We sell sheds, garages and garden rooms to people who put them up themselves, and we need our own opening wooden window for them. The buildings are unheated, and the customer fits the window and stains it to match the walls.

1. **Volume and price:** 600 a year. Price matters a good deal: lower middle of the market, but not the cheapest.
2. **Fit:** the wall opening is 810 x 1210 mm. Outside size is 800 x 1200 mm, within 2 mm. The fixed frame is at most 80 mm deep, for our thinnest walls, and is fixed through its sides into the wall framing.
3. **Opening:** outward, because benches and shelves stand inside. It opens at least 80 degrees and can be held at three or more positions, the widest at least 45 degrees.
4. **Gusts:** when fully open, it withstands 100 N at its free edge, pushing it further open.
5. **Looks:** six equal lights, two across and three up. The gap round the moving part is even, at most 5 mm at top and sides. No hinges show outside when it is shut.
6. **Daylight:** at least 0.4 m² of clear glass.
7. **Strength when shut:** wind of 600 Pa, inward or outward, and a hand leaning on the divisions between the lights from outside with 150 N.
8. **Weather:** driving rain stays out, no water stands in the joints, and drips don't run back to the wall.
9. **Handling:** at most 25 kg complete, so that one person can lift it in.
10. **Security and repair:** hinges and catch can't be undone from outside when shut. Broken glass can be changed on site with hand tools.
11. **Making:** a general joinery shop with saws, planers, moulders, routers, drills, presses and a spray booth. Its suppliers cover softwood, hardwood, board, cut glass, ironmongery, sheet metalwork, plastics, seals and adhesives.

## Design

**What the wall, wind and lifting limit settle**

1. **One outward-opening sash in a fixed frame.** The frame is 800 x 1200 mm and 70 mm deep. The sash is 692 x 1108 x 45 mm and sits flush with the weather face. It has 4 mm of gap at head and sides and 10 mm at the front of the sill, where water must get out.

2. **Loads.** Wind puts 0.692 x 1.108 x 600 = 460 N on the shut sash. With the hinges on one side and the catch on the other, about 230 N reaches the catch. The squeezed seal, at up to 50 N/m, adds about 90 N. The glazed sash weighs about 12 kg, so the hinges carry about 120 N.

**Six lights from one pane**

3. **Single glass.** One pane of 582 x 998 x 4 mm weighs 5.8 kg. A second pane would take the window from 19.7 to 25.5 kg, over the limit, for little gain in an unheated building. Treated as a plate held at its edges, the pane sees 0.55 x 0.0006 x 582² / 4² = 7.0 MPa in the wind, where about 18 MPa is allowed for float glass.

4. **A grid laid on the sash, not six panes.** Six panes would need 24 beads and about 6.8 m of sealed sight line. One pane needs four beads and 3 m. The grid is one upright and two cross bars, 28 x 28 mm, lapping 16 mm onto the sash. Each light is 262 x 304 mm, so the clear glass is 6 x 0.262 x 0.304 = 0.48 m².

5. **The cross bars take the hand.** They are the short span, so they keep 18 of their 28 mm where they cross the upright, which keeps 10. If one cross bar takes the whole 150 N at the crossing, the stress is (150 x 588 / 4) / (28 x 18² / 6) = 15 MPa, less than half of what clear pine stands. Bars 22 mm thick would keep only 12 mm there and see (18 / 12)² = 2.25 times the stress, 33 MPa. Clear pine stands that, but a knot at the lap could use up the margin. The glass lies 24 mm behind the bars, well beyond their few millimetres of sag, but if a bar snaps, the hand goes on into float glass. All bars are therefore 28 mm thick, with no knot at the laps.

**Hinges that fit a 4 mm gap**

6. **Concealed casement hinges, above and below the sash.** Butt hinges are cheaper, but on a flush outward sash their knuckles show outside and the pins can be got at. The chosen hinges turn on shoes that slide in 300 mm tracks, drawing the sash away from the hinge jamb as it turns. The pair is rated for 25 kg.

7. **Seats for the hinges.** Each hinge stacks 8 mm from track seat to sash edge, so with 0.5 mm of float the head's seat is cut 8 + 0.5 - 4 = 4.5 mm deep. The lower shoe carries the weight. The upper one has 0.5 mm of float, so the two can't fight over it.

8. **A stop at 90 degrees.** The shoes slide 99 mm and then meet steel stops. There the closing edge moves 685 - 80 = 605 mm for each 80 mm of shoe travel. A 100 N gust therefore puts 100 x 605 / 80 / 2, about 380 N, on each stop, or twice that on one if it meets first. Each is held by one 4 mm screw.

9. **Catch and stay.** A lever on the closing stile turns 90 degrees, and a wedge in its keep draws the sash up to 2.5 mm onto the seal. A 300 mm peg stay on the bottom rail gives five open positions from 14 to 53 degrees. When shut, it parks on two pegs and holds the bottom rail.

**Keeping water moving outward**

10. **Sill.** It slopes 9 degrees and ends in an upstand behind the sash. The slope leaves 3.3 mm under the back of the bottom rail; 12 degrees would leave about 1 mm. The lower track's level seat runs out of the slope at its front edge, so it drains. Grooves under the sill and the bottom rail make drops fall before they run back. The sill's groove reaches 11 mm back and helps only clear of the wall, so the fitting instructions, still to be written, must set the frame 15 mm in front of the cladding. The head then catches rain off the wall, so they must also have the joint sealed at head and sides.

11. **Seal.** A hollow foam strip 6 mm high is squeezed into 4 mm. At head, sill and closing jamb it sits on the stops. On the hinge side it sits on the jamb's side face, where the stile's edge meets it squarely.

12. **Solid bedding.** Silicone fills the rebate round the pane, so there is no hollow to hold water. The beads fall 15 degrees away from the glass.

**Corners in softwood**

13. **Pine for every member cut in the shop.** It is cheap, sold dried and planed, and takes stain. It must be stained soon after fitting.

14. **Frame corners.** The head runs over the jambs and covers their end grain, and the sill runs under them. Each corner has glue, two 10 x 50 mm beech dowels and two 5 x 90 mm stainless screws. The dowels stop the jambs sliding down the sloped sill as the screws pull up.

15. **Sash corners.** Rail tenons 14.8 mm thick are glued into open slots in the stiles. Each joint has two glued faces of 45 x 52 mm, less 2.5 mm of height where the hinge leaf is let in. Sag puts roughly 10 N m on a corner, or about 0.2 MPa in the glue. Five setting blocks also make the pane a diagonal strut, low on the hinge side and high on the closing side.

**Making 600 a year**

No special tooling pays at this number, so every shape comes from planed stock with general cutters and simple jigs.

- **Head and sill:** crosscut, routed and drilled. The sill's slope is routed on a tilted fixture and runs through the jamb notches, so each jamb foot needs only a sawn bevel.
- **Jambs:** crosscut and routed, with the ends drilled in a jig.
- **Stiles and rails:** routed. The slots are open, so a disc cutter makes them and no corner needs squaring.
- **Beads:** cut from one bevelled strip section. The side beads' ends are sawn at 15 degrees to fit the rail beads.
- **Bars:** crosscut so that no knot falls at a lap, with routed laps and drilled ends, since nails so near the end would split them.
- **Bought:** glass cut to size, hinges, catch, stay, seal, blocks, silicone, dowels, screws and nails.

**Putting it together**

1. Glue the rails into one stile, add the other, cramp square and pin the corners.
2. Run silicone into the rebate, then set and block the pane.
3. Fill round the pane and bed the beads. Nail the top and bottom beads, then the side beads.
4. Lay on the upright bar, glue the cross bars into its laps and nail all six ends.
5. Dowel, glue and screw the frame. Fit the seal, keep and pegs.
6. Screw the hinge leaves to the rails, offer up the sash open and screw the tracks and stops to head and sill.
7. Fit the catch and stay, and try the swing.

**Check against the brief**

- **Volume:** no step needs special tooling, but the hours for 12 windows a week must be worked out. **Price:** not costed; parts and hours must be priced before release.
- **Outside size:** 800 x 1200 mm nominal, 5 mm clear of the wall all round; whether sawing and swelling stay within 2 mm is to be measured. **Wall fixing:** met; the customer drills the jambs for the wall screws, whose size and places the instructions must give. **Frame depth:** met, 70 of 80 mm. The bars stand 28 mm proud outside, and the handle about 7 mm past the frame inside.
- **Opening:** met, 90 degrees (80 needed). **Held positions:** met, five (three needed), the widest 53 degrees (45 needed).
- **Gust on the open sash:** to be tested, at about 380 N a stop.
- **Six equal lights:** met, 262 x 304 mm each. **Gap:** met at head and sides, 4 mm (5 allowed); the sill's is 10 mm, so the buyer is asked whether it may differ. **Hidden hinges:** missed in part; the lower track's edge, 4.5 mm high, can be made out in the 10 mm sill gap, 12.5 mm back, with the link's 2.5 mm edge above it. Sinking the track below the slope would make a pocket for water, so the buyer is asked whether these steel edges may show.
- **Clear glass:** met, 0.48 m² (0.4 needed).
- **Wind:** the glass is met by calculation; the catch, its screws and the whole window are to be tested.
- **Hand on the grid:** to be tested, at 15 MPa in bars that are knot-free at the laps.
- **Rain and drips:** to be tested.
- **Mass:** met. Timber is 24.7 litres x 0.5 = 12.4 kg, glass 5.8 kg and the rest about 1.5 kg, together 19.7 kg (25 allowed).
- **Hinges and catch out of reach:** met while the pane is in; the shut sash covers the hinge screws, and the catch is inside. **Reglazing:** met; smooth nails let the grid and beads be prised off, and the silicone is cut.

**Trade-offs, and what stays open**

- The beads are outside, so a patient thief can prise them off as a glazier does and reach the catch. Unless the buyer agrees to that, the beads must go inside.
- Head and jambs have no grooves to break creeping water; the stop and its seal are the only barrier there. If rain gets past in the test, grooves must be added.
- The frame screws run into the jambs' end grain, which grips poorly, so glue and dowels share the work. The wind test must prove these corners.
- The 3.3 mm gap at the back of the sill can clog with dirt, so the instructions must have it brushed out.
- Each stay peg has two screws. The stay is for airing, not for storms, which the customer must be told.
- Solid bedding, stout bars and steel hinges make the window heavy for its size.

design.py (build123d, millimetres) builds the pieces and their assembly, and ends with product, the parts list, where each made piece names the folder of its shop programs. Its other words: bodies: what moves as one, the first standing still; joins: how the copies of a body hold; joints: a tree, each at 0 in the pose drawn; after: joints that move first; holds_by: the pair that keeps a setting, or hand, or load; stops: copies that meet at the end of a range; loops: pins that close a linkage; order: each copy with the way it comes from, and how far; show: about six seconds of the product at work; stands: false if it is held, hung or bolted down; mounted: what a wall, door or bench holds; along: threaded on before the wire is fixed; bends: pressed aside as the other moves; in_place: wound, tied or threaded where it sits; yearly: how many are made in a year; spec: the ratings, loads, sizes and flows of such a product.

FILE: design.py
from math import atan2, cos, degrees, radians, sin, sqrt, tan

from build123d import *


# Frame
WIDTH, HEIGHT = 800, 1200
DEPTH = 70
HEAD_FACE, JAMB_FACE, SILL_FACE = 35, 50, 43
EASE = 3  # radius of the planed edges
STOP = 15  # height of the stop that the sash shuts on
SLOPE = 9  # fall of the sill, degrees
DRIP_W, DRIP_D, DRIP_Y = 6, 5, 8  # drip grooves under sill and sash
CORNER_IN, DOWEL_IN, CORNER_Y = 35, 20, (22, 52)  # corner screws and dowels, from the ends and from the weather face
DOWEL_D, DOWEL_L, DOWEL_BORE = 10, 50, 26  # the bores reach so far from the dowel's middle

# Sash
GAP, SILL_GAP = 4, 10
SASH_T, SASH_FACE = 45, 52
LIP_W = 18  # the lip behind the pane
LIP_T = 15
TENON_W, TENON_T, GLUE = 45, 15, 0.1  # bridle joints and their glue line
PIN_IN = 30  # corner pins, from the stiles' ends
BEAD_IN, BEAD_FALL, BEAD_EASE = 3, 15, 1.5  # the beads stand back from the face, and fall so many degrees away from the glass
RAIL_BRADS, SIDE_BRADS = range(-225, 226, 150), range(-450, 451, 150)
BAR_W, BAR_T, BAR_LAP, BAR_EASE = 28, 28, 16, 1
CROSS_NOTCH = 10  # the cross bars carry most of a push, and keep more than half at the laps
GLASS_T, GLASS_PLAY = 4, 3
SEAL_T, BED, BLOCK_L = 2, 1, 50  # silicone beside the pane and under the beads, and setting blocks
STRIP_W, STRIP_T, STRIP_GAP = 9, 6, 4  # draught strip and the gap that squeezes it

FRAME_SCREW, HINGE_SCREW, SCREW = (5, 90), (4, 25), (3.5, 30)  # diameter, length
CORNER_PIN, BAR_BRAD, BEAD_BRAD = (2, 40, 2.9), (2, 50, 2.9), (1.8, 35, 2.6)  # diameter, length, head; smooth, so that grid and beads can be prised off
FRAME_PILOT, HINGE_PILOT, PILOT = (3.5, 48), (2.8, 24), (2.5, 28)  # diameter, depth
FRAME_CLEAR, HINGE_CLEAR, PIN_PILOT, BRAD_PILOT = 5.5, 4.5, 1.6, 1.4

# Concealed casement hinges 300, under and over the sash: it turns on shoes, which links draw along tracks up to a stop
SWING = 90
CRANK, LINK = 80, 180  # from the shoe's pivot to the link's rivet on the sash, and on to its stud in the track
TRACK_L, TRACK_W, TRACK_H, TRACK_R, TRACK_END = 300, 20, 4.5, 4, 10  # it ends so far behind the pivot
TRACK_FLOOR, TRACK_WALL, TRACK_SLOT = 2, 1, 12
LEAF_L, LEAF_W, LEAF_T = 200, 14, 2.5  # the leaf on the sash; the link is as wide and thick
SHOE_L, RIVET_D, BOSS_D, WASHER = 18, 6, 10, 0.5
END_SCREWS, LEAF_SCREWS = (30, 280), (25, 95, 175)  # in track and leaf, from the pivot
SEAT_PLAY = 0.2
FLOAT = 0.5  # the lower shoe carries the sash; the upper one hangs clear of its track's floor

# Casement fastener and mortise keep
FASTENER_IN, PLATE_IN = 37, 23  # pivot and screws, from the sash's edge
PLATE_T, PLATE_W, PLATE_SCREWS, HUB_D = 3, 18, 54, 22
TONGUE_L, TONGUE_W, TONGUE_T, HANDLE_L, TURN = 37, 14, 6, 100, 90
RAMP_L, RAMP_H = 5, 1.5  # the tongue's lead-in catches the keep before the sash meets the strip
SLOT_L, WEDGE_L, DRAW = 40, 28, 2.5  # a wedge in the keep's slot then draws the sash home
PIVOT_D, LUG_D, LUG_R, PLAY = 7, 3, 7, 0.1
KEEP_SCREWS, KEEP_DROP = 84, 11
MORTISE_L, MORTISE_W, MORTISE_D = 48, 11, 16

# Peg stay 300
ARM_L, ARM_W, ARM_T, ARM_TAIL, LIFT = 300, 12, 6, 6, 25
ARM_HOLES = range(60, ARM_L, 45)
PEGS = (ARM_HOLES[0], ARM_HOLES[-2])
PEG_D, PEG_SEAT, PEG_SCREWS = 5, 17, 32
SWIVEL_D, SWIVEL_H, CROSS_PIN, STAY_SCREWS = 20, 13, 3, 44

REBATE = SASH_T + STRIP_GAP
JAMB_W = JAMB_FACE + STOP  # also the sill's height
SASH_STOCK = SASH_FACE + LIP_W
SASH_W = WIDTH - 2 * (JAMB_FACE + GAP)
SASH_H = HEIGHT - HEAD_FACE - GAP - SILL_GAP - SILL_FACE
MIDDLE = SILL_FACE + SILL_GAP + SASH_H / 2
JAMB_UP, JAMB_DOWN = HEIGHT - HEAD_FACE - MIDDLE, MIDDLE - SILL_FACE
GLASS_REBATE = SASH_T - LIP_T
CHEEK = GLASS_REBATE - TENON_T
LIP_NOTCH_L, BACK_CHEEK_L = SASH_STOCK + SEAT_PLAY, SASH_STOCK - EASE
OPENING_W, OPENING_H = WIDTH - 2 * JAMB_W, HEIGHT - HEAD_FACE - STOP - JAMB_W  # between the stops
LIGHT_W, LIGHT_H = SASH_W - 2 * SASH_FACE, SASH_H - 2 * SASH_FACE
GLASS_Y = GLASS_REBATE - SEAL_T - GLASS_T / 2
BEAD_W, BEAD_H = GLASS_Y - GLASS_T / 2 - SEAL_T - BEAD_IN, LIP_W - BED
CROSS_L, UPRIGHT_L = LIGHT_W + 2 * BAR_LAP, LIGHT_H + 2 * BAR_LAP
BAR_PITCH = (LIGHT_H - 2 * LIP_W + BAR_W) / 3  # three equal fields
LAPS = (-BAR_PITCH / 2, BAR_PITCH / 2)
STOP_Y = (REBATE + DEPTH) / 2  # middle of the stop, where tongue and stay lie
HINGE_X, HINGE_Y = (SASH_W - LEAF_W) / 2, SASH_T / 2  # the pivot, when shut
STACK = TRACK_H + LEAF_T + 2 * WASHER  # from the track's seat to the sash's edge
CHANNEL_Z, CHANNEL_H = TRACK_FLOOR - STACK, TRACK_H - TRACK_FLOOR
SILL_SEAT, HEAD_SEAT = SILL_FACE + SILL_GAP - STACK, HEAD_FACE + GAP - STACK - FLOAT
TRACK_SEAT = (TRACK_L + 2 * SEAT_PLAY, TRACK_W + 2 * SEAT_PLAY, TRACK_R + SEAT_PLAY)  # length, width, corner radius
LEAF_SEAT = (LEAF_L + TENON_T + 2 * SEAT_PLAY, TENON_T, TENON_T / 2)  # it runs out at the tenon's end
TRACK_AT, LEAF_AT = TRACK_L / 2 - TRACK_END, (LEAF_L - LEAF_W - TENON_T) / 2  # the seats' middles, from the pivot
REACH = STOP_Y - SASH_T  # of tongue and stay, from the sash's room face
ARM_Z = JAMB_W + PEG_SEAT + ARM_T / 2
STAY_DROP = 9  # the stay plate's screws, under the arm
STAY_UP = ARM_Z - STAY_DROP - SILL_FACE - SILL_GAP


def both(spacing, middle=0):
    return [middle - spacing / 2, middle + spacing / 2]


def rise(y, angle=SLOPE):
    return y * tan(radians(angle))


def shoe_travel(angle):
    """How far the shoes have slid when the sash stands open at this angle."""
    a = radians(angle)
    return CRANK * (1 - cos(a)) + LINK - sqrt(LINK**2 - (CRANK * sin(a)) ** 2)


def from_pivot(closing, *reaches):
    """Points on a hinge's line; closing is the way along x to the closing side."""
    return [(closing * (reach - HINGE_X), HINGE_Y) for reach in reaches]


STOP_AT = shoe_travel(SWING) + SHOE_L  # the stop is as long as the shoe, and held by the track's middle screw
TRACK_SCREWS = (END_SCREWS[0], STOP_AT, END_SCREWS[1])
BEAD_FRONT = BEAD_H - rise(BEAD_W, BEAD_FALL)
RAIL_BEAD_L, SIDE_BEAD_L = LIGHT_W - 2 * BED, LIGHT_H - 2 * (BED + BEAD_FRONT + GLUE)
SILL_JOINT = SILL_FACE + rise(sum(CORNER_Y) / 2)  # height of the lower dowels' middles
CORNER_HOLES, DOWEL_HOLES = ([(x, y) for x in both(WIDTH - 2 * inset) for y in CORNER_Y] for inset in (CORNER_IN, DOWEL_IN))
KEEP_HOLES = [(x, STOP_Y) for x in both(KEEP_SCREWS, KEEP_DROP)]
PEG_HOLES = [(x, STOP_Y) for at in PEGS for x in both(PEG_SCREWS, at)]
PIN_HOLES = [(x, SASH_FACE / 2) for x in both(SASH_H - 2 * PIN_IN)]
CROSS_HOLES, UPRIGHT_HOLES = ([(x, SASH_FACE - BAR_LAP / 2) for x in row] for row in (LAPS, [0]))  # pilots that set the grid's place
FASTENER_HOLES = [(x, PLATE_IN) for x in both(PLATE_SCREWS)]
STAY_HOLES = [(x, STAY_UP) for x in both(STAY_SCREWS)]

ON, UNDER = (Align.CENTER, Align.CENTER, Align.MIN), (Align.CENTER, Align.CENTER, Align.MAX)
ALONG = (Align.CENTER, Align.MIN, Align.MIN)


def edge_places(holes, z, outward=1):
    return [Location((x, y, z), (90 - 90 * outward, 0, 0)) for x, y in holes]


def back_places(holes):
    return [Location((x, SASH_T, z), (-90, 0, 0)) for x, z in holes]


def front_places(holes):
    return [Location((x, 0, z), (90, 0, 0)) for x, z in holes]


def bead_places(brads):  # square to the bevel, so that the hammer leans away from the glass
    return [Location((x, BEAD_W / 2, (BEAD_FRONT + BEAD_H) / 2), (BEAD_FALL, 0, 0)) for x in brads]


def drill(places, diameter, depth):
    with BuildPart() as holes:
        with Locations(*places):
            Cylinder(diameter / 2, depth, align=UNDER)
    return holes.part


# Each member lies along x, with its weather face on y = 0 and its outer edge on z = 0.
def member(length, depth, height, face, rebate, slope=0):
    with BuildPart() as wood:
        with BuildSketch(Plane.YZ) as section:
            RectangleRounded(depth, height, EASE, align=Align.MIN)
            Polygon((0, face), (rebate, face + slope), (rebate, height), (0, height), align=None, mode=Mode.SUBTRACT)
            fillet(section.vertices().sort_by_distance((0, face))[0], EASE)
        extrude(amount=length / 2, both=True)
    return wood.part


def pocket(middle, length, width, corner, z, depth):
    with BuildPart() as room:
        with BuildSketch(Plane.XY.offset(z)):
            with Locations(*middle):
                RectangleRounded(length, width, corner) if 2 * corner < width else SlotOverall(length, width)
        extrude(amount=depth)
    return room.part


def frame_holes(closing, seat, joint):  # the seat of a hinge's track and the bores for the dowels
    with BuildPart() as room:
        add(pocket(from_pivot(closing, TRACK_AT), *TRACK_SEAT, seat, STOP))
        add(drill(edge_places(from_pivot(closing, *TRACK_SCREWS), seat), *HINGE_PILOT))
        add(drill(edge_places(DOWEL_HOLES, joint + DOWEL_BORE), DOWEL_D, 2 * DOWEL_BORE))
    return room.part


def make_head():
    with BuildPart() as head:
        add(member(WIDTH, DEPTH, HEAD_FACE + STOP, HEAD_FACE, REBATE))
        with Locations(*[(x, 0, HEAD_FACE) for x in both(WIDTH - JAMB_W)]):
            Box(JAMB_W, DEPTH, STOP, align=ALONG, mode=Mode.SUBTRACT)  # notches for the jambs
        with Locations(*edge_places(CORNER_HOLES, 0, -1)):
            CounterSinkHole(FRAME_CLEAR / 2, FRAME_SCREW[0], counter_sink_angle=90)
        add(frame_holes(1, HEAD_SEAT, HEAD_FACE), mode=Mode.SUBTRACT)
    return head.part


def make_sill():
    with BuildPart() as sill:
        add(member(WIDTH, DEPTH, JAMB_W, SILL_FACE, REBATE, rise(REBATE)))
        with BuildSketch(*[Plane.YZ.offset(x) for x in both(WIDTH - JAMB_W)]):  # sloped notches for the jambs
            Polygon((0, SILL_FACE), (DEPTH, SILL_FACE + rise(DEPTH)), (DEPTH, JAMB_W), (0, JAMB_W), align=None)
        extrude(amount=JAMB_W / 2, both=True, mode=Mode.SUBTRACT)
        with Locations((0, DRIP_Y, 0)):
            Box(WIDTH, DRIP_W, DRIP_D, align=ON, mode=Mode.SUBTRACT)
        with Locations(*edge_places(CORNER_HOLES, 0, -1)):
            CounterSinkHole(FRAME_CLEAR / 2, FRAME_SCREW[0], counter_sink_angle=90)
        add(drill(edge_places(PEG_HOLES, JAMB_W), *PILOT), mode=Mode.SUBTRACT)
        add(frame_holes(-1, SILL_SEAT, SILL_JOINT), mode=Mode.SUBTRACT)
    return sill.part


def jamb_holes(up):
    """Places, diameter and depth of the holes in a jamb's ends; up is the way along x to the head."""
    def end(way, reach, inset):
        return [Location((way * reach, y, inset), (0, way * 90, 0)) for y in CORNER_Y]
    return [(end(up, JAMB_UP, CORNER_IN) + end(-up, JAMB_DOWN, CORNER_IN), *FRAME_PILOT),
            (end(up, JAMB_UP, DOWEL_IN), DOWEL_D, DOWEL_BORE), (end(-up, JAMB_DOWN, DOWEL_IN), DOWEL_D, DOWEL_BORE + SILL_JOINT - SILL_FACE)]


def jamb(up):
    with BuildPart() as wood:
        add(member(HEIGHT, DEPTH, JAMB_W, JAMB_FACE, REBATE))
        with BuildSketch():  # square top, foot bevelled to the sill
            Polygon((-up * JAMB_DOWN, 0), (up * JAMB_UP, 0), (up * JAMB_UP, DEPTH), (-up * (JAMB_DOWN - rise(DEPTH)), DEPTH), align=None)
        extrude(amount=JAMB_W, both=True, mode=Mode.INTERSECT)
        add([drill(*holes) for holes in jamb_holes(up)], mode=Mode.SUBTRACT)
    return wood.part


def make_hinge_jamb():
    return jamb(1)


def make_closing_jamb():
    with BuildPart() as wood:
        add(jamb(-1))
        add(pocket([(KEEP_DROP, STOP_Y)], MORTISE_L, MORTISE_W, MORTISE_W / 2, JAMB_W, -MORTISE_D), mode=Mode.SUBTRACT)
        add(drill(edge_places(KEEP_HOLES, JAMB_W), *PILOT), mode=Mode.SUBTRACT)
    return wood.part


def make_hinge_stile():
    with BuildPart() as wood:
        add(member(SASH_H, SASH_T, SASH_STOCK, SASH_FACE, GLASS_REBATE))
        with Locations(*[(x, CHEEK, 0) for x in both(SASH_H - TENON_W)]):
            Box(TENON_W, TENON_T, SASH_FACE, align=ALONG, mode=Mode.SUBTRACT)  # bridle slots
        with Locations(*[(x, 0, BACK_CHEEK_L) for x in both(SASH_H - LIP_NOTCH_L)]):
            Box(LIP_NOTCH_L, SASH_T, EASE, align=ALONG, mode=Mode.SUBTRACT)  # squares the lip at the joints, so that no groove passes the strip
        add(drill(front_places(PIN_HOLES + CROSS_HOLES), PIN_PILOT, CHEEK), mode=Mode.SUBTRACT)
    return wood.part


def make_closing_stile():
    with BuildPart() as wood:
        add(make_hinge_stile())
        add(drill(back_places(FASTENER_HOLES), *PILOT), mode=Mode.SUBTRACT)
    return wood.part


def rail(closing):
    """closing is the way along x to the closing stile."""
    with BuildPart() as wood:
        add(member(SASH_W, SASH_T, SASH_STOCK, SASH_FACE, GLASS_REBATE))
        with Locations(*[(x, 0, 0) for x in both(SASH_W - SASH_FACE)]):
            Box(SASH_FACE, CHEEK + GLUE, SASH_FACE, align=ALONG, mode=Mode.SUBTRACT)  # front cheeks
            with Locations((0, 0, TENON_W)):
                Box(SASH_FACE, GLASS_REBATE, SASH_FACE, align=ALONG, mode=Mode.SUBTRACT)  # inner shoulders
        with Locations(*[(x, GLASS_REBATE - GLUE, 0) for x in both(SASH_W - BACK_CHEEK_L)]):
            Box(BACK_CHEEK_L, SASH_T, SASH_STOCK, align=ALONG, mode=Mode.SUBTRACT)  # back cheeks, past the stiles' lips
        add(pocket(from_pivot(closing, LEAF_AT), *LEAF_SEAT, 0, LEAF_T), mode=Mode.SUBTRACT)  # seat of the hinge's leaf
        add(drill(edge_places(from_pivot(closing, *LEAF_SCREWS), LEAF_T, -1), *HINGE_PILOT), mode=Mode.SUBTRACT)
        add(drill(front_places(UPRIGHT_HOLES), PIN_PILOT, CHEEK), mode=Mode.SUBTRACT)
    return wood.part


def make_top_rail():
    return rail(1)


def make_bottom_rail():
    with BuildPart() as wood:
        add(rail(-1))
        with Locations((0, DRIP_Y, 0)):
            Box(LIGHT_W, DRIP_W, DRIP_D, align=ON, mode=Mode.SUBTRACT)
        add(drill(back_places(STAY_HOLES), *PILOT), mode=Mode.SUBTRACT)
    return wood.part


def bead_outline():
    return [(0, 0), (BEAD_W, 0), (BEAD_W, BEAD_H), (BEAD_EASE, BEAD_FRONT + rise(BEAD_EASE, BEAD_FALL)), (0, BEAD_FRONT - BEAD_EASE)]


def bead(length, brads, scribe):
    with BuildPart() as wood:
        with BuildSketch(Plane.YZ):
            Polygon(*bead_outline(), align=None)
        extrude(amount=length / 2, both=True)
        back = length / 2 - rise(BEAD_W, scribe)
        with BuildSketch():
            Polygon((-length / 2, 0), (length / 2, 0), (back, BEAD_W), (-back, BEAD_W), align=None)
        extrude(amount=BEAD_H, mode=Mode.INTERSECT)
        with Locations(*bead_places(brads)):
            Hole(BRAD_PILOT / 2)
    return wood.part


def make_rail_bead():
    return bead(RAIL_BEAD_L, RAIL_BRADS, 0)


def make_side_bead():  # its ends are cut to the rail beads' bevel
    return bead(SIDE_BEAD_L, SIDE_BRADS, BEAD_FALL)


def bar(length, laps, notch):
    with BuildPart() as wood:
        with BuildSketch(Plane.YZ):
            RectangleRounded(BAR_W, BAR_T, BAR_EASE, align=(Align.CENTER, Align.MIN))
        extrude(amount=length / 2, both=True)
        with Locations(*[(x, 0, BAR_T) for x in laps]):
            Box(BAR_W + 2 * GLUE, BAR_W, notch, align=UNDER, mode=Mode.SUBTRACT)  # cross laps
        with Locations(*[(x, 0, BAR_T) for x in both(length - BAR_LAP)]):
            Hole(PIN_PILOT / 2)
    return wood.part


def make_upright_bar():
    return bar(UPRIGHT_L, LAPS, BAR_T - CROSS_NOTCH)


def make_cross_bar():
    return bar(CROSS_L, [0], CROSS_NOTCH)


def make_dowel():  # its glue flutes are left out
    with BuildPart() as dowel:
        Cylinder(DOWEL_D / 2 - GLUE / 4, DOWEL_L)
        chamfer(dowel.edges().filter_by(GeomType.CIRCLE), 1.5)
    return dowel.part


def make_pane():
    with BuildPart() as pane:
        Box(LIGHT_W - 2 * GLASS_PLAY, GLASS_T, LIGHT_H - 2 * GLASS_PLAY)
    return pane.part


def ring(width, height, band, front, back):
    with BuildPart() as run:
        with BuildSketch(Plane.XZ.offset(-back)):
            Rectangle(width, height)
            Rectangle(width - 2 * band, height - 2 * band, mode=Mode.SUBTRACT)
        extrude(amount=back - front)
    return run.part


def block_places():
    """From the sash's middle: two blocks carry the pane, and three wedge it diagonally, against sag."""
    across, along = LIGHT_W / 4, LIGHT_H / 2 - 2 * BLOCK_L
    sides = [(0, -across, LIGHT_H), (0, across, LIGHT_H), (-90, -along, LIGHT_W), (90, -along, LIGHT_W), (180, across, LIGHT_H)]
    return [Rot(0, turn, 0) * Pos(x, GLASS_Y, -light / 2) for turn, x, light in sides]


def make_glazing_seal():  # solid bedding: it fills the rebate round the pane up to the sight line, and lies under the beads
    with BuildPart() as seal:
        add(ring(LIGHT_W, LIGHT_H, LIP_W, BEAD_IN + BEAD_W, GLASS_REBATE))
        add(ring(LIGHT_W, LIGHT_H, BED, BEAD_IN, BEAD_IN + BEAD_W))
        add(Pos(0, GLASS_Y) * make_pane(), mode=Mode.SUBTRACT)
        add([place * make_setting_block() for place in block_places()], mode=Mode.SUBTRACT)
    return seal.part


def make_draught_strip():  # four butted lengths of hollow D section, drawn solid and as one at its free height
    with BuildPart() as run:
        with BuildSketch(Plane.XZ):  # on the stops of sill, closing jamb and head
            with Locations((-OPENING_W / 2, 0)):
                Rectangle(OPENING_W + STOP, OPENING_H + 2 * STRIP_W, align=(Align.MIN, Align.CENTER))
                Rectangle(STRIP_W, OPENING_H + 2 * STRIP_W, align=(Align.MAX, Align.CENTER))
                Rectangle(WIDTH, OPENING_H, align=(Align.MIN, Align.CENTER), mode=Mode.SUBTRACT)
        extrude(amount=STRIP_T)
        with Locations((OPENING_W / 2 + STOP, -STRIP_T)):  # on the hinge jamb's side face, which the stile's edge meets squarely
            Box(STRIP_T, STRIP_W, OPENING_H + 2 * STRIP_W, align=(Align.MAX, Align.MAX, Align.CENTER))
    return run.part


def make_setting_block():
    with BuildPart() as block:
        Box(BLOCK_L, GLASS_T + 2 * SEAL_T, GLASS_PLAY, align=ON)
    return block.part


def wood_screw(d, length):
    with BuildPart() as screw:
        with BuildSketch(Plane.XZ):
            Polygon((0, 0), (0, -length), (0.2, -length), (d / 2, 1.2 * d - length), (d / 2, -d / 2), (d, 0), align=None)
        revolve(axis=Axis.Z)
    return screw.part


def nail(d, length, head):
    with BuildPart() as wire:
        with BuildSketch(Plane.XZ):
            Polygon((0, 0), (0, -length), (0.1, -length), (d / 2, 1.5 * d - length), (d / 2, -d), (head / 2, -d / 2), (head / 2, 0), align=None)
        revolve(axis=Axis.Z)
    return wire.part


def screw_plate(spacing, thickness):
    with BuildPart() as plate:
        with BuildSketch():
            RectangleRounded(spacing + PLATE_W, PLATE_W, PLATE_W / 4)
        extrude(amount=thickness)
        with Locations(*[(x, 0, thickness) for x in both(spacing)]):
            CounterSinkHole(SCREW[0] / 2 + 0.25, SCREW[0], counter_sink_angle=90)
    return plate.part

# The hinge is drawn shut, along x from the pivot, with the sash's edge on z = 0 and the track below it.
def make_hinge_track():
    with BuildPart() as track:
        with BuildSketch(Plane.XY.offset(-STACK)):
            with Locations((TRACK_AT, 0)):
                RectangleRounded(TRACK_L, TRACK_W, TRACK_R)
        extrude(amount=TRACK_H)
        with Locations((TRACK_AT, 0, CHANNEL_Z)):
            Box(TRACK_L, TRACK_W - 2 * TRACK_WALL, CHANNEL_H - TRACK_WALL, align=ON, mode=Mode.SUBTRACT)
            Box(TRACK_L, TRACK_SLOT, CHANNEL_H, align=ON, mode=Mode.SUBTRACT)
        with Locations(*[(x, 0, CHANNEL_Z) for x in TRACK_SCREWS]):
            CounterSinkHole(HINGE_CLEAR / 2, HINGE_SCREW[0], counter_sink_angle=90)
        with Locations((CRANK + LINK, 0, CHANNEL_Z)):  # stud
            Cylinder(BOSS_D / 2, CHANNEL_H + WASHER, align=ON)
            Cylinder(RIVET_D / 2, CHANNEL_H + WASHER + LEAF_T, align=ON)
    return track.part


def make_hinge_shoe():
    with BuildPart() as shoe:
        with Locations((0, 0, CHANNEL_Z)):
            Box(SHOE_L, TRACK_W - 2 * TRACK_WALL - PLAY, CHANNEL_H - TRACK_WALL - FLOAT - PLAY, align=ON)
            Box(SHOE_L, TRACK_SLOT - PLAY, CHANNEL_H, align=ON)
            Cylinder(BOSS_D / 2, -CHANNEL_Z, align=ON)
        Cylinder(RIVET_D / 2, LEAF_T, align=ON)
    return shoe.part


def make_hinge_stop():  # rain runs past it, under the track's lips
    with BuildPart() as stop:
        with Locations((STOP_AT, 0, CHANNEL_Z + CHANNEL_H)):
            Box(SHOE_L, TRACK_SLOT - PLAY, CHANNEL_H, align=UNDER)
            CounterSinkHole(HINGE_CLEAR / 2, HINGE_SCREW[0], counter_sink_angle=90)
    return stop.part


def make_hinge_link():
    with BuildPart() as link:
        with BuildSketch(Plane.XY.offset(-WASHER)):
            with Locations((CRANK + LINK / 2, 0)):
                SlotCenterToCenter(LINK, LEAF_W)
            with Locations((CRANK + LINK, 0)):
                Circle((RIVET_D + PLAY) / 2, mode=Mode.SUBTRACT)
        extrude(amount=-LEAF_T)
        with Locations((CRANK, 0, -WASHER)):
            Cylinder(BOSS_D / 2, WASHER, align=ON)
            Cylinder(RIVET_D / 2, WASHER + LEAF_T, align=ON)
    return link.part


def make_sash_leaf():
    with BuildPart() as leaf:
        with BuildSketch():
            with Locations(((LEAF_L - LEAF_W) / 2, 0)):
                SlotOverall(LEAF_L, LEAF_W)
            with Locations((0, 0), (CRANK, 0)):
                Circle((RIVET_D + PLAY) / 2, mode=Mode.SUBTRACT)
        extrude(amount=LEAF_T)
        with Locations(*edge_places([(x, 0) for x in LEAF_SCREWS], 0, -1)):
            CounterSinkHole(HINGE_CLEAR / 2, HINGE_SCREW[0], counter_sink_angle=90)
    return leaf.part


# The fastener stands on z = 0; when shut, its handle lies toward +x and its tongue toward +y.
def make_fastener_plate():
    with BuildPart() as plate:
        with Locations((0, FASTENER_IN - PLATE_IN)):
            add(screw_plate(PLATE_SCREWS, PLATE_T))
        Cylinder(HUB_D / 2 - 1, REACH - TONGUE_T / 2, align=ON)
        with Locations((0, 0, REACH)):
            Cylinder(PIVOT_D / 2, TONGUE_T)
            with Locations((0, -LUG_R, -TONGUE_T / 2)):
                Cylinder(LUG_D / 2, TONGUE_T - 1, align=ON)  # stop lug
            with Locations((0, 0, TONGUE_T / 2)):
                Cone(HUB_D / 2 - 1, HUB_D / 2 - 3, 2, align=ON)  # riveted cap, which gives the friction
    return plate.part


def make_fastener_lever():
    with BuildPart() as lever:
        with BuildSketch(Plane.XY.offset(REACH - TONGUE_T / 2)):
            SlotCenterPoint((0, TONGUE_L / 2 - TONGUE_W / 4), (0, 0), TONGUE_W)
        extrude(amount=TONGUE_T)
        chamfer(lever.edges().group_by(Axis.Z)[0], RAMP_L, RAMP_H, reference=lever.faces().sort_by(Axis.Z)[0])  # lead-in
        with Locations((0, 0, REACH)):
            Cylinder(HUB_D / 2, TONGUE_T)
        with BuildSketch(Plane.XZ):  # handle, cranked for the fingers
            with BuildLine():
                FilletPolyline((0, REACH), (0.2 * HANDLE_L, REACH), (0.4 * HANDLE_L, 2 * REACH), (HANDLE_L, 2 * REACH), radius=12)
            trace(line_width=TONGUE_T)
        extrude(amount=TONGUE_W / 2, both=True)
        with BuildSketch():
            Circle((PIVOT_D + PLAY) / 2)
            SlotArc(CenterArc((0, 0), LUG_R, -90, TURN, mode=Mode.PRIVATE), LUG_D + PLAY)
        extrude(amount=2 * REACH, mode=Mode.SUBTRACT)
    return lever.part


def make_keep():
    with BuildPart() as keep:
        add(screw_plate(KEEP_SCREWS, PLATE_T))
        with BuildSketch():
            end, front, back = SLOT_L / 2, -TONGUE_T / 2, TONGUE_T / 2 + 1
            Polygon((-end, front), (end - WEDGE_L, front), (end, front - DRAW), (end, back), (-end, back), align=None)
        extrude(amount=PLATE_T, mode=Mode.SUBTRACT)
    return keep.part


# The stay's plate, swivel and arm have their origin where the swivel's axis crosses the arm's pin.
def make_stay_plate():
    with BuildPart() as plate:
        with Locations(Location((0, -REACH, -STAY_DROP), (-90, 0, 0))):
            add(screw_plate(STAY_SCREWS, PLATE_T))
        with BuildSketch(Plane.XY.offset(-STAY_DROP)):
            Circle(SWIVEL_D / 2)
            Rectangle(SWIVEL_D, REACH, align=(Align.CENTER, Align.MAX))
            Circle((PIVOT_D + PLAY) / 2, mode=Mode.SUBTRACT)
        extrude(amount=-PLATE_T)
    return plate.part


def make_stay_swivel():
    floor = ARM_TAIL * sin(radians(LIFT)) + ARM_T / 2 * cos(radians(LIFT))  # stops the lifted arm's tail
    with BuildPart() as swivel:
        with Locations((0, 0, -STAY_DROP)):
            Cylinder(SWIVEL_D / 2, SWIVEL_H, align=ON)
            Cylinder(PIVOT_D / 2, PLATE_T + PLAY, align=UNDER)
            with Locations((0, 0, -PLATE_T - PLAY)):
                Cylinder(PIVOT_D / 2 + 2, 2, align=UNDER)  # rivet head
        with Locations((0, 0, -floor)):
            Box(SWIVEL_D, ARM_W + 2 * PLAY, SWIVEL_H, align=ON, mode=Mode.SUBTRACT)
        Cylinder(CROSS_PIN / 2, SWIVEL_D - 1, rotation=(90, 0, 0))
    return swivel.part


def make_stay_arm():
    with BuildPart() as arm:
        with BuildSketch():
            with Locations((-ARM_TAIL, 0)):
                Rectangle(ARM_TAIL + ARM_L, ARM_W, align=(Align.MIN, Align.CENTER))
            fillet(vertices().group_by(Axis.X)[-1], ARM_W / 2 - 1)
            with Locations(*[(x, 0) for x in ARM_HOLES]):
                Circle(PEG_D / 2 + 0.5, mode=Mode.SUBTRACT)
        extrude(amount=ARM_T / 2, both=True)
        Cylinder((CROSS_PIN + PLAY) / 2, ARM_W, rotation=(90, 0, 0), mode=Mode.SUBTRACT)
    return arm.part


def make_stay_peg():
    with BuildPart() as peg:
        add(screw_plate(PEG_SCREWS, PLATE_T))
        Cylinder(PEG_D, PEG_SEAT, align=ON)
        Cylinder(PEG_D / 2, PEG_SEAT + ARM_T + 2, align=ON)  # parallel where the arm bears, so that gusts can't lift it off
        with Locations((0, 0, PEG_SEAT + ARM_T + 2)):
            Cone(PEG_D / 2, PEG_D / 4, PEG_D, align=ON)
    return peg.part


def stay_setting(hole):
    """Angles of sash and swivel at which this hole of the arm lies over the first peg."""
    def arm(sash):
        swivel = Vector(-HINGE_X, STOP_Y - HINGE_Y).rotate(Axis.Z, sash) + Vector(HINGE_X - shoe_travel(sash), HINGE_Y)
        return Vector(PEGS[0], STOP_Y) - swivel
    sash = min((k / 20 for k in range(20 * SWING)), key=lambda angle: abs(arm(angle).length - hole))
    return {"sash": sash, "stay swivel": degrees(atan2(arm(sash).Y, arm(sash).X)) - sash}


if __name__ == "__main__":
    centre = Pos(0, 0, MIDDLE)
    head, sill = Pos(0, 0, HEIGHT) * Rot(0, 180, 0), Location()
    left_jamb, right_jamb = (centre * Rot(0, a, 0) * Pos(0, 0, -WIDTH / 2) for a in (90, -90))
    left, right = (centre * Rot(0, a, 0) * Pos(0, 0, -SASH_W / 2) for a in (90, -90))
    top, bottom = (centre * Rot(0, a, 0) * Pos(0, 0, -SASH_H / 2) for a in (180, 0))
    face = centre * Rot(90, 0, 0)
    at_bead = Pos(0, BEAD_IN, SASH_FACE + BED)
    fastener = left * back_places([(0, FASTENER_IN)])[0]
    stay = Pos(0, STOP_Y, ARM_Z)
    frame_screw, hinge_screw, screw = (wood_screw(*size) for size in (FRAME_SCREW, HINGE_SCREW, SCREW))
    corner_pin, bar_brad, bead_brad = (nail(*size) for size in (CORNER_PIN, BAR_BRAD, BEAD_BRAD))
    rail_bead, side_bead, cross_bar, dowel, setting_block = make_rail_bead(), make_side_bead(), make_cross_bar(), make_dowel(), make_setting_block()
    track, shoe, stop, link, sash_leaf, stay_peg = make_hinge_track(), make_hinge_shoe(), make_hinge_stop(), make_hinge_link(), make_sash_leaf(), make_stay_peg()
    hinges = [bottom * Pos(HINGE_X, HINGE_Y) * Rot(0, 0, 180), top * Pos(-HINGE_X, HINGE_Y)]
    tracks = [hinges[0], hinges[1] * Pos(0, 0, -FLOAT)]
    bead_brads = [side * at_bead * place for side, row in ((bottom, RAIL_BRADS), (top, RAIL_BRADS), (left, SIDE_BRADS), (right, SIDE_BRADS)) for place in bead_places(row)]
    bar_brads = [(0, z) for z in both(UPRIGHT_L - BAR_LAP)] + [(x, z) for z in LAPS for x in both(CROSS_L - BAR_LAP)]

    assembly = Compound(children=[
        sill * make_sill(),  # Sill-1
        head * make_head(),  # Head-1
        right_jamb * make_hinge_jamb(),  # Hinge jamb-1
        left_jamb * make_closing_jamb(),  # Closing jamb-1
        *[end * place * dowel for end, joint in ((sill, SILL_JOINT), (head, HEAD_FACE)) for place in edge_places(DOWEL_HOLES, joint)],  # Dowel
        *[end * place * frame_screw for end in (sill, head) for place in edge_places(CORNER_HOLES, 0, -1)],  # Frame screw
        Pos(0, REBATE, JAMB_W + OPENING_H / 2) * make_draught_strip(),  # Draught strip-1
        right * make_hinge_stile(),  # Hinge stile-1
        left * make_closing_stile(),  # Closing stile-1
        top * make_top_rail(),  # Top rail-1
        bottom * make_bottom_rail(),  # Bottom rail-1
        *[side * place * corner_pin for side in (left, right) for place in front_places(PIN_HOLES)],  # Corner pin
        centre * Pos(0, GLASS_Y, 0) * make_pane(),  # Pane-1
        centre * make_glazing_seal(),  # Glazing seal-1
        *[centre * place * setting_block for place in block_places()],  # Setting block
        *[side * at_bead * rail_bead for side in (bottom, top)],  # Rail bead
        *[side * at_bead * side_bead for side in (left, right)],  # Side bead
        *[place * bead_brad for place in bead_brads],  # Bead brad
        face * Rot(0, 0, 90) * make_upright_bar(),  # Upright bar-1
        *[face * Pos(0, z, BAR_T) * Rot(180, 0, 0) * cross_bar for z in LAPS],  # Cross bar
        *[face * Pos(x, z, BAR_T) * bar_brad for x, z in bar_brads],  # Bar brad
        *[place * track for place in tracks],  # Hinge track
        *[place * shoe for place in hinges],  # Hinge shoe
        *[place * stop for place in tracks],  # Hinge stop
        *[place * link for place in hinges],  # Hinge link
        *[place * sash_leaf for place in hinges],  # Sash leaf
        *[place * Pos(x, 0, CHANNEL_Z + CHANNEL_H * (x == STOP_AT)) * hinge_screw for place in tracks for x in TRACK_SCREWS],  # Track screw
        *[place * Pos(x, 0) * Rot(180, 0, 0) * hinge_screw for place in hinges for x in LEAF_SCREWS],  # Leaf screw
        fastener * make_fastener_plate(),  # Fastener plate-1
        fastener * make_fastener_lever(),  # Fastener lever-1
        *[left * place * Pos(0, 0, PLATE_T) * screw for place in back_places(FASTENER_HOLES)],  # Fastener screw
        left_jamb * Pos(KEEP_DROP, STOP_Y, JAMB_W) * make_keep(),  # Keep-1
        *[left_jamb * place * screw for place in edge_places(KEEP_HOLES, JAMB_W + PLATE_T)],  # Keep screw
        stay * make_stay_plate(),  # Stay plate-1
        stay * make_stay_swivel(),  # Stay swivel-1
        stay * make_stay_arm(),  # Stay arm-1
        *[bottom * place * Pos(0, 0, PLATE_T) * screw for place in back_places(STAY_HOLES)],  # Stay screw
        *[Pos(x, STOP_Y, JAMB_W) * stay_peg for x in PEGS],  # Stay peg
        *[place * screw for place in edge_places(PEG_HOLES, JAMB_W + PLATE_T)],  # Peg screw
    ])


def copies(name, last, first=1):
    return [f"{name}-{k}" for k in range(first, last + 1)]


def put(names, way, travel):
    return {"put": names, "from": way, "travel": travel}


def stainless(name, **words):
    return {"bought": name, "material": "stainless steel 304", "finish": "stainless steel", **words}


def lost_head(d, length, head, grams):
    return stainless(f"nail {d} x {length}, lost head {head}, stainless", grams=grams)


def fitting(name, grams):  # zinc-plated steel under a black coat
    return {"bought": name, "material": "zinc steel", "finish": "black paint", "grams": grams}


FRONT, BACK, UP, DOWN, LEFT, RIGHT = [0, -1, 0], [0, 1, 0], [0, 0, 1], [0, 0, -1], [-1, 0, 0], [1, 0, 0]
TIMBER = "pine"
MADE = ["Sill", "Head", "Hinge jamb", "Closing jamb", "Hinge stile", "Closing stile", "Top rail", "Bottom rail", "Rail bead", "Side bead", "Upright bar", "Cross bar"]
JAMBS, STILES, RAILS = ["Hinge jamb-1", "Closing jamb-1"], ["Hinge stile-1", "Closing stile-1"], ["Bottom rail-1", "Top rail-1"]
HINGE = "concealed casement hinge 300, stainless, sash to 750 wide and 25 kg a pair"
PIVOT, RIVET, STUD = ([HINGE_X - x, HINGE_Y] for x in (0, CRANK, CRANK + LINK))
LOW, HIGH = both(SASH_H, MIDDLE)
SKEW = -tan(radians(BEAD_FALL))
FASTENER = "casement fastener with friction pivot, black"
STAY = "casement peg stay 300, black"

product = {
    "name": "Six-field timber casement window",
    "yearly": 600,
    "pieces": {
        **{name: {"folder": name.lower().replace(" ", "_"), "material": TIMBER, "finish": "#c0987a pine"} for name in MADE},  # bare: the builder stains it
        "Pane": {"bought": "float glass 582 x 998 x 4", "material": "glass", "finish": "clear", "grams": 5800},
        "Glazing seal": {"bought": "neutral-cure glazing silicone", "material": "silicone", "finish": "clear", "grams": 330},
        "Setting block": {"bought": "glazing block 50 x 8 x 3", "material": "rubber EPDM", "finish": "grey rubber", "grams": 1.5},
        "Draught strip": {"bought": "self-adhesive EPDM foam draught strip, hollow D 9 x 6, 50 N/m at most when squeezed 2", "material": "foam", "finish": "black rubber", "grams": 45},
        "Dowel": {"bought": "wood dowel 10 x 50, beech, fluted", "material": "beech", "finish": "beech", "grams": 2.6},
        "Frame screw": stainless("WOOD 5x90"), "Track screw": stainless("WOOD 4x25"), "Leaf screw": stainless("WOOD 4x25"),
        **{f"{name} screw": {"bought": "WOOD 3.5x30"} for name in ("Fastener", "Keep", "Stay", "Peg")},
        "Corner pin": lost_head(*CORNER_PIN, 1), "Bar brad": lost_head(*BAR_BRAD, 1.2), "Bead brad": lost_head(*BEAD_BRAD, 0.7),
        "Hinge track": stainless(HINGE, grams=122), "Hinge link": stainless(HINGE, grams=53), "Sash leaf": stainless(HINGE, grams=52),
        "Hinge shoe": {"bought": HINGE, "material": "brass C360", "finish": "brass", "grams": 8}, "Hinge stop": stainless("limit stop for concealed casement hinge, stainless", grams=4),
        "Fastener plate": fitting(FASTENER, 55), "Fastener lever": fitting(FASTENER, 75),
        "Keep": fitting("mortise keep for casement fastener, black", 33),
        "Stay plate": fitting(STAY, 28), "Stay swivel": fitting(STAY, 18), "Stay arm": fitting(STAY, 160),
        "Stay peg": fitting("peg for casement stay, black", 30),
    },
    "bodies": {
        "frame": ["Sill-1", "Head-1", *JAMBS],
        "sash": [*STILES, *RAILS, *copies("Corner pin", 4), "Pane-1", "Glazing seal-1", *copies("Setting block", 5),
                 *copies("Rail bead", 2), *copies("Side bead", 2), *copies("Bead brad", 22), "Upright bar-1", *copies("Cross bar", 2), *copies("Bar brad", 6),
                 *copies("Sash leaf", 2), *copies("Leaf screw", 6), "Fastener plate-1", *copies("Fastener screw", 2), "Stay plate-1", *copies("Stay screw", 2)],
        "lower shoe": ["Hinge shoe-1"], "upper shoe": ["Hinge shoe-2"],
        "lower link": ["Hinge link-1"], "upper link": ["Hinge link-2"],
        "lever": ["Fastener lever-1"],
        "swivel": ["Stay swivel-1"],
        "arm": ["Stay arm-1"],
    },
    "joins": [
        # waterproof glue, which also seals the jambs' end grain
        *[[a, b, "glue"] for a in JAMBS for b in ("Sill-1", "Head-1")],
        *[[a, b, "glue"] for a, b in zip(copies("Dowel", 8), 4 * ["Sill-1"] + 4 * ["Head-1"])],
        *[[a, b, "glue"] for a, b in zip(copies("Dowel", 8), 2 * JAMBS[1:] + 4 * JAMBS[:1] + 2 * JAMBS[1:])],
        *[[a, b, "glue"] for a in STILES for b in RAILS],
        *[[a, "Upright bar-1", "glue"] for a in copies("Cross bar", 2)],
        *[["Draught strip-1", b, "glue"] for b in ("Sill-1", "Head-1", *JAMBS)],
        # each block is wedged, and bedded in a dab of sealant
        *[[a, b, "glue"] for a, b in zip(copies("Setting block", 5), ("Bottom rail-1", "Bottom rail-1", *STILES, "Top rail-1"))],
        # the silicone needs no glue: it bonds to glass and wood as it cures
        *[["Glazing seal-1", b, "glue"] for b in ("Pane-1", *STILES, *RAILS, *copies("Rail bead", 2), *copies("Side bead", 2))],
    ],
    "joints": [
        {"name": "lower shoe", "type": "slide", "on": "frame", "moves": "lower shoe", "at": [*PIVOT, LOW], "axis": LEFT, "range": [0, shoe_travel(SWING)]},
        *[{"name": link, "type": "hinge", "on": "frame", "moves": link, "at": [*STUD, z], "axis": DOWN} for link, z in (("lower link", LOW), ("upper link", HIGH))],
        {"name": "sash", "type": "hinge", "on": "lower shoe", "moves": "sash", "at": [*PIVOT, LOW], "axis": UP, "range": [0, SWING],
         "after": {"fastener": TURN, "stay lift": LIFT}, "holds_by": ["Stay arm-1", "Stay peg-1"]},
        # the upper shoe pivots on the sash, and its track keeps it straight
        {"name": "upper shoe", "type": "hinge", "on": "sash", "moves": "upper shoe", "at": [*PIVOT, HIGH], "axis": DOWN},
        {"name": "fastener", "type": "hinge", "on": "sash", "moves": "lever", "at": [FASTENER_IN - SASH_W / 2, STOP_Y, MIDDLE], "axis": FRONT, "range": [0, TURN],
         "holds_by": ["Fastener lever-1", "Fastener plate-1"]},
        # the swivel has no stop of its own: it turns until the lifted arm meets the bottom rail
        {"name": "stay swivel", "type": "hinge", "on": "sash", "moves": "swivel", "at": [0, STOP_Y, ARM_Z], "axis": UP, "range": [-5, 185], "after": {"stay lift": LIFT}},
        # let go, the arm falls back on its pegs by its own weight
        {"name": "stay lift", "type": "hinge", "on": "swivel", "moves": "arm", "at": [0, STOP_Y, ARM_Z], "axis": FRONT, "range": [0, LIFT], "holds_by": "hand"},
    ],
    "loops": [
        {"between": ["lower link", "sash"], "at": [*RIVET, LOW], "axis": UP},
        {"between": ["upper link", "sash"], "at": [*RIVET, HIGH], "axis": UP},
        *[{"between": ["frame", "upper shoe"], "type": "slot", "at": [x, HINGE_Y, HIGH - CHANNEL_Z], "axis": UP, "along": LEFT} for x in both(SHOE_L / 2, HINGE_X)],
    ],
    "stops": [
        {"joint": "sash", "at": 0, "between": ["Closing stile-1", "Draught strip-1"]},
        *[{"joint": "sash", "at": SWING, "between": [f"Hinge shoe-{k}", f"Hinge stop-{k}"]} for k in (1, 2)],
        *[{"joint": "fastener", "at": at, "between": ["Fastener lever-1", "Fastener plate-1"]} for at in (0, TURN)],
        {"joint": "stay lift", "at": 0, "between": ["Stay arm-1", "Stay peg-2"]},
        {"joint": "stay lift", "at": LIFT, "between": ["Stay arm-1", "Stay swivel-1"]},
    ],
    "bends": [["Draught strip-1", "Hinge stile-1"]],  # the stile's heel presses the foam at head and sill, and slides off along it

    "order": [
        put(["Sill-1"], UP, 100), put(copies("Dowel", 4), UP, 60), put(JAMBS, UP, 100), put(copies("Frame screw", 4), DOWN, 100),
        # the lower track is bedded in a smear of sealant
        put(["Hinge track-1", "Hinge shoe-1"], UP, 40), put(["Hinge stop-1"], UP, 40), put(copies("Track screw", 3), UP, 40), put(["Hinge link-1"], UP, 40),
        put(["Draught strip-1"], FRONT, 80),
        put(["Keep-1"], RIGHT, 40), put(copies("Keep screw", 2), RIGHT, 40),
        put(copies("Stay peg", 2), UP, 40), put(copies("Peg screw", 4), UP, 40),
        {"group": "sash", "steps": [
            put(["Hinge stile-1"], RIGHT, 100), put(RAILS, LEFT, 100), put(["Closing stile-1"], LEFT, 100), put(copies("Corner pin", 4), FRONT, 60),
            put(copies("Setting block", 2), FRONT, 60), put(["Pane-1"], FRONT, 80), put(copies("Setting block", 5, 3), FRONT, 60),
            # the silicone is gunned from a cartridge, before and after the pane goes in, and tooled flush
            {"put": ["Glazing seal-1"], "in_place": "poured"}, put(copies("Rail bead", 2), FRONT, 60), put(copies("Side bead", 2), FRONT, 60),
            put(copies("Bead brad", 4), [0, SKEW, 1], 50), put(copies("Bead brad", 8, 5), [0, SKEW, -1], 50),
            put(copies("Bead brad", 15, 9), [1, SKEW, 0], 50), put(copies("Bead brad", 22, 16), [-1, SKEW, 0], 50),
            put(["Upright bar-1"], FRONT, 60), put(copies("Cross bar", 2), FRONT, 60), put(copies("Bar brad", 6), FRONT, 60),
            put(["Sash leaf-1"], DOWN, 40), put(copies("Leaf screw", 3), DOWN, 40), put(["Sash leaf-2"], UP, 40), put(copies("Leaf screw", 6, 4), UP, 40),
        ]},
        {"group": "head", "steps": [
            put(["Head-1"], UP, 100), put(copies("Dowel", 8, 5), DOWN, 60),
            put(["Hinge track-2", "Hinge shoe-2"], DOWN, 40), put(["Hinge stop-2"], DOWN, 40), put(copies("Track screw", 6, 4), DOWN, 40), put(["Hinge link-2"], DOWN, 40),
        ]},
        # the hinges come riveted, and a joiner screws them on opened out, in the finished frame; here the sash goes in shut, before the head
        {"put": ["@sash"], "path": [[0, 0, LEAF_T + WASHER], [STRIP_GAP - STRIP_T, 0, 0], [0, -150, 0]]},
        put(["@head"], UP, 100), put(copies("Frame screw", 8, 5), UP, 100),
        {"put": ["Fastener plate-1", "Fastener lever-1"], "path": [[20, 0, 0], [0, 60, 0]]}, put(copies("Fastener screw", 2), BACK, 40),
        put(["Stay plate-1", "Stay swivel-1", "Stay arm-1"], UP, 60), put(copies("Stay screw", 2), BACK, 40),
    ],
    "show": [
        {"move": {"fastener": TURN, "stay lift": LIFT}, "seconds": 0.8},
        {"move": stay_setting(ARM_HOLES[-1]), "seconds": 1.4},
        {"move": {"stay lift": 0}, "seconds": 0.6},
        {"move": {"stay lift": LIFT}, "seconds": 0.6},
        {"move": {"sash": SWING, "stay swivel": 0}, "seconds": 1},
        {"move": {"sash": 0}, "seconds": 1.5},
        {"move": {"fastener": 0, "stay lift": 0}, "seconds": 0.6},
    ],
    "stands": False,
    "mounted": JAMBS,  # the builder drills them and screws them to the wall
    "spec": {"size": [WIDTH, None, HEIGHT], "grams": 19700, "use": "outdoor", "loads": [
        *[{"on": "Pane-1", "newtons": 450, "way": way} for way in (BACK, FRONT)],  # wind pressure and suction
        {"on": "Cross bar-1", "newtons": 150, "way": BACK, "at": [0, -BAR_T, MIDDLE + LAPS[0]]},  # a hand on the grid
        {"joint": "sash", "newtons": 100},  # a push or gust against the hinges' stops
    ]},
}
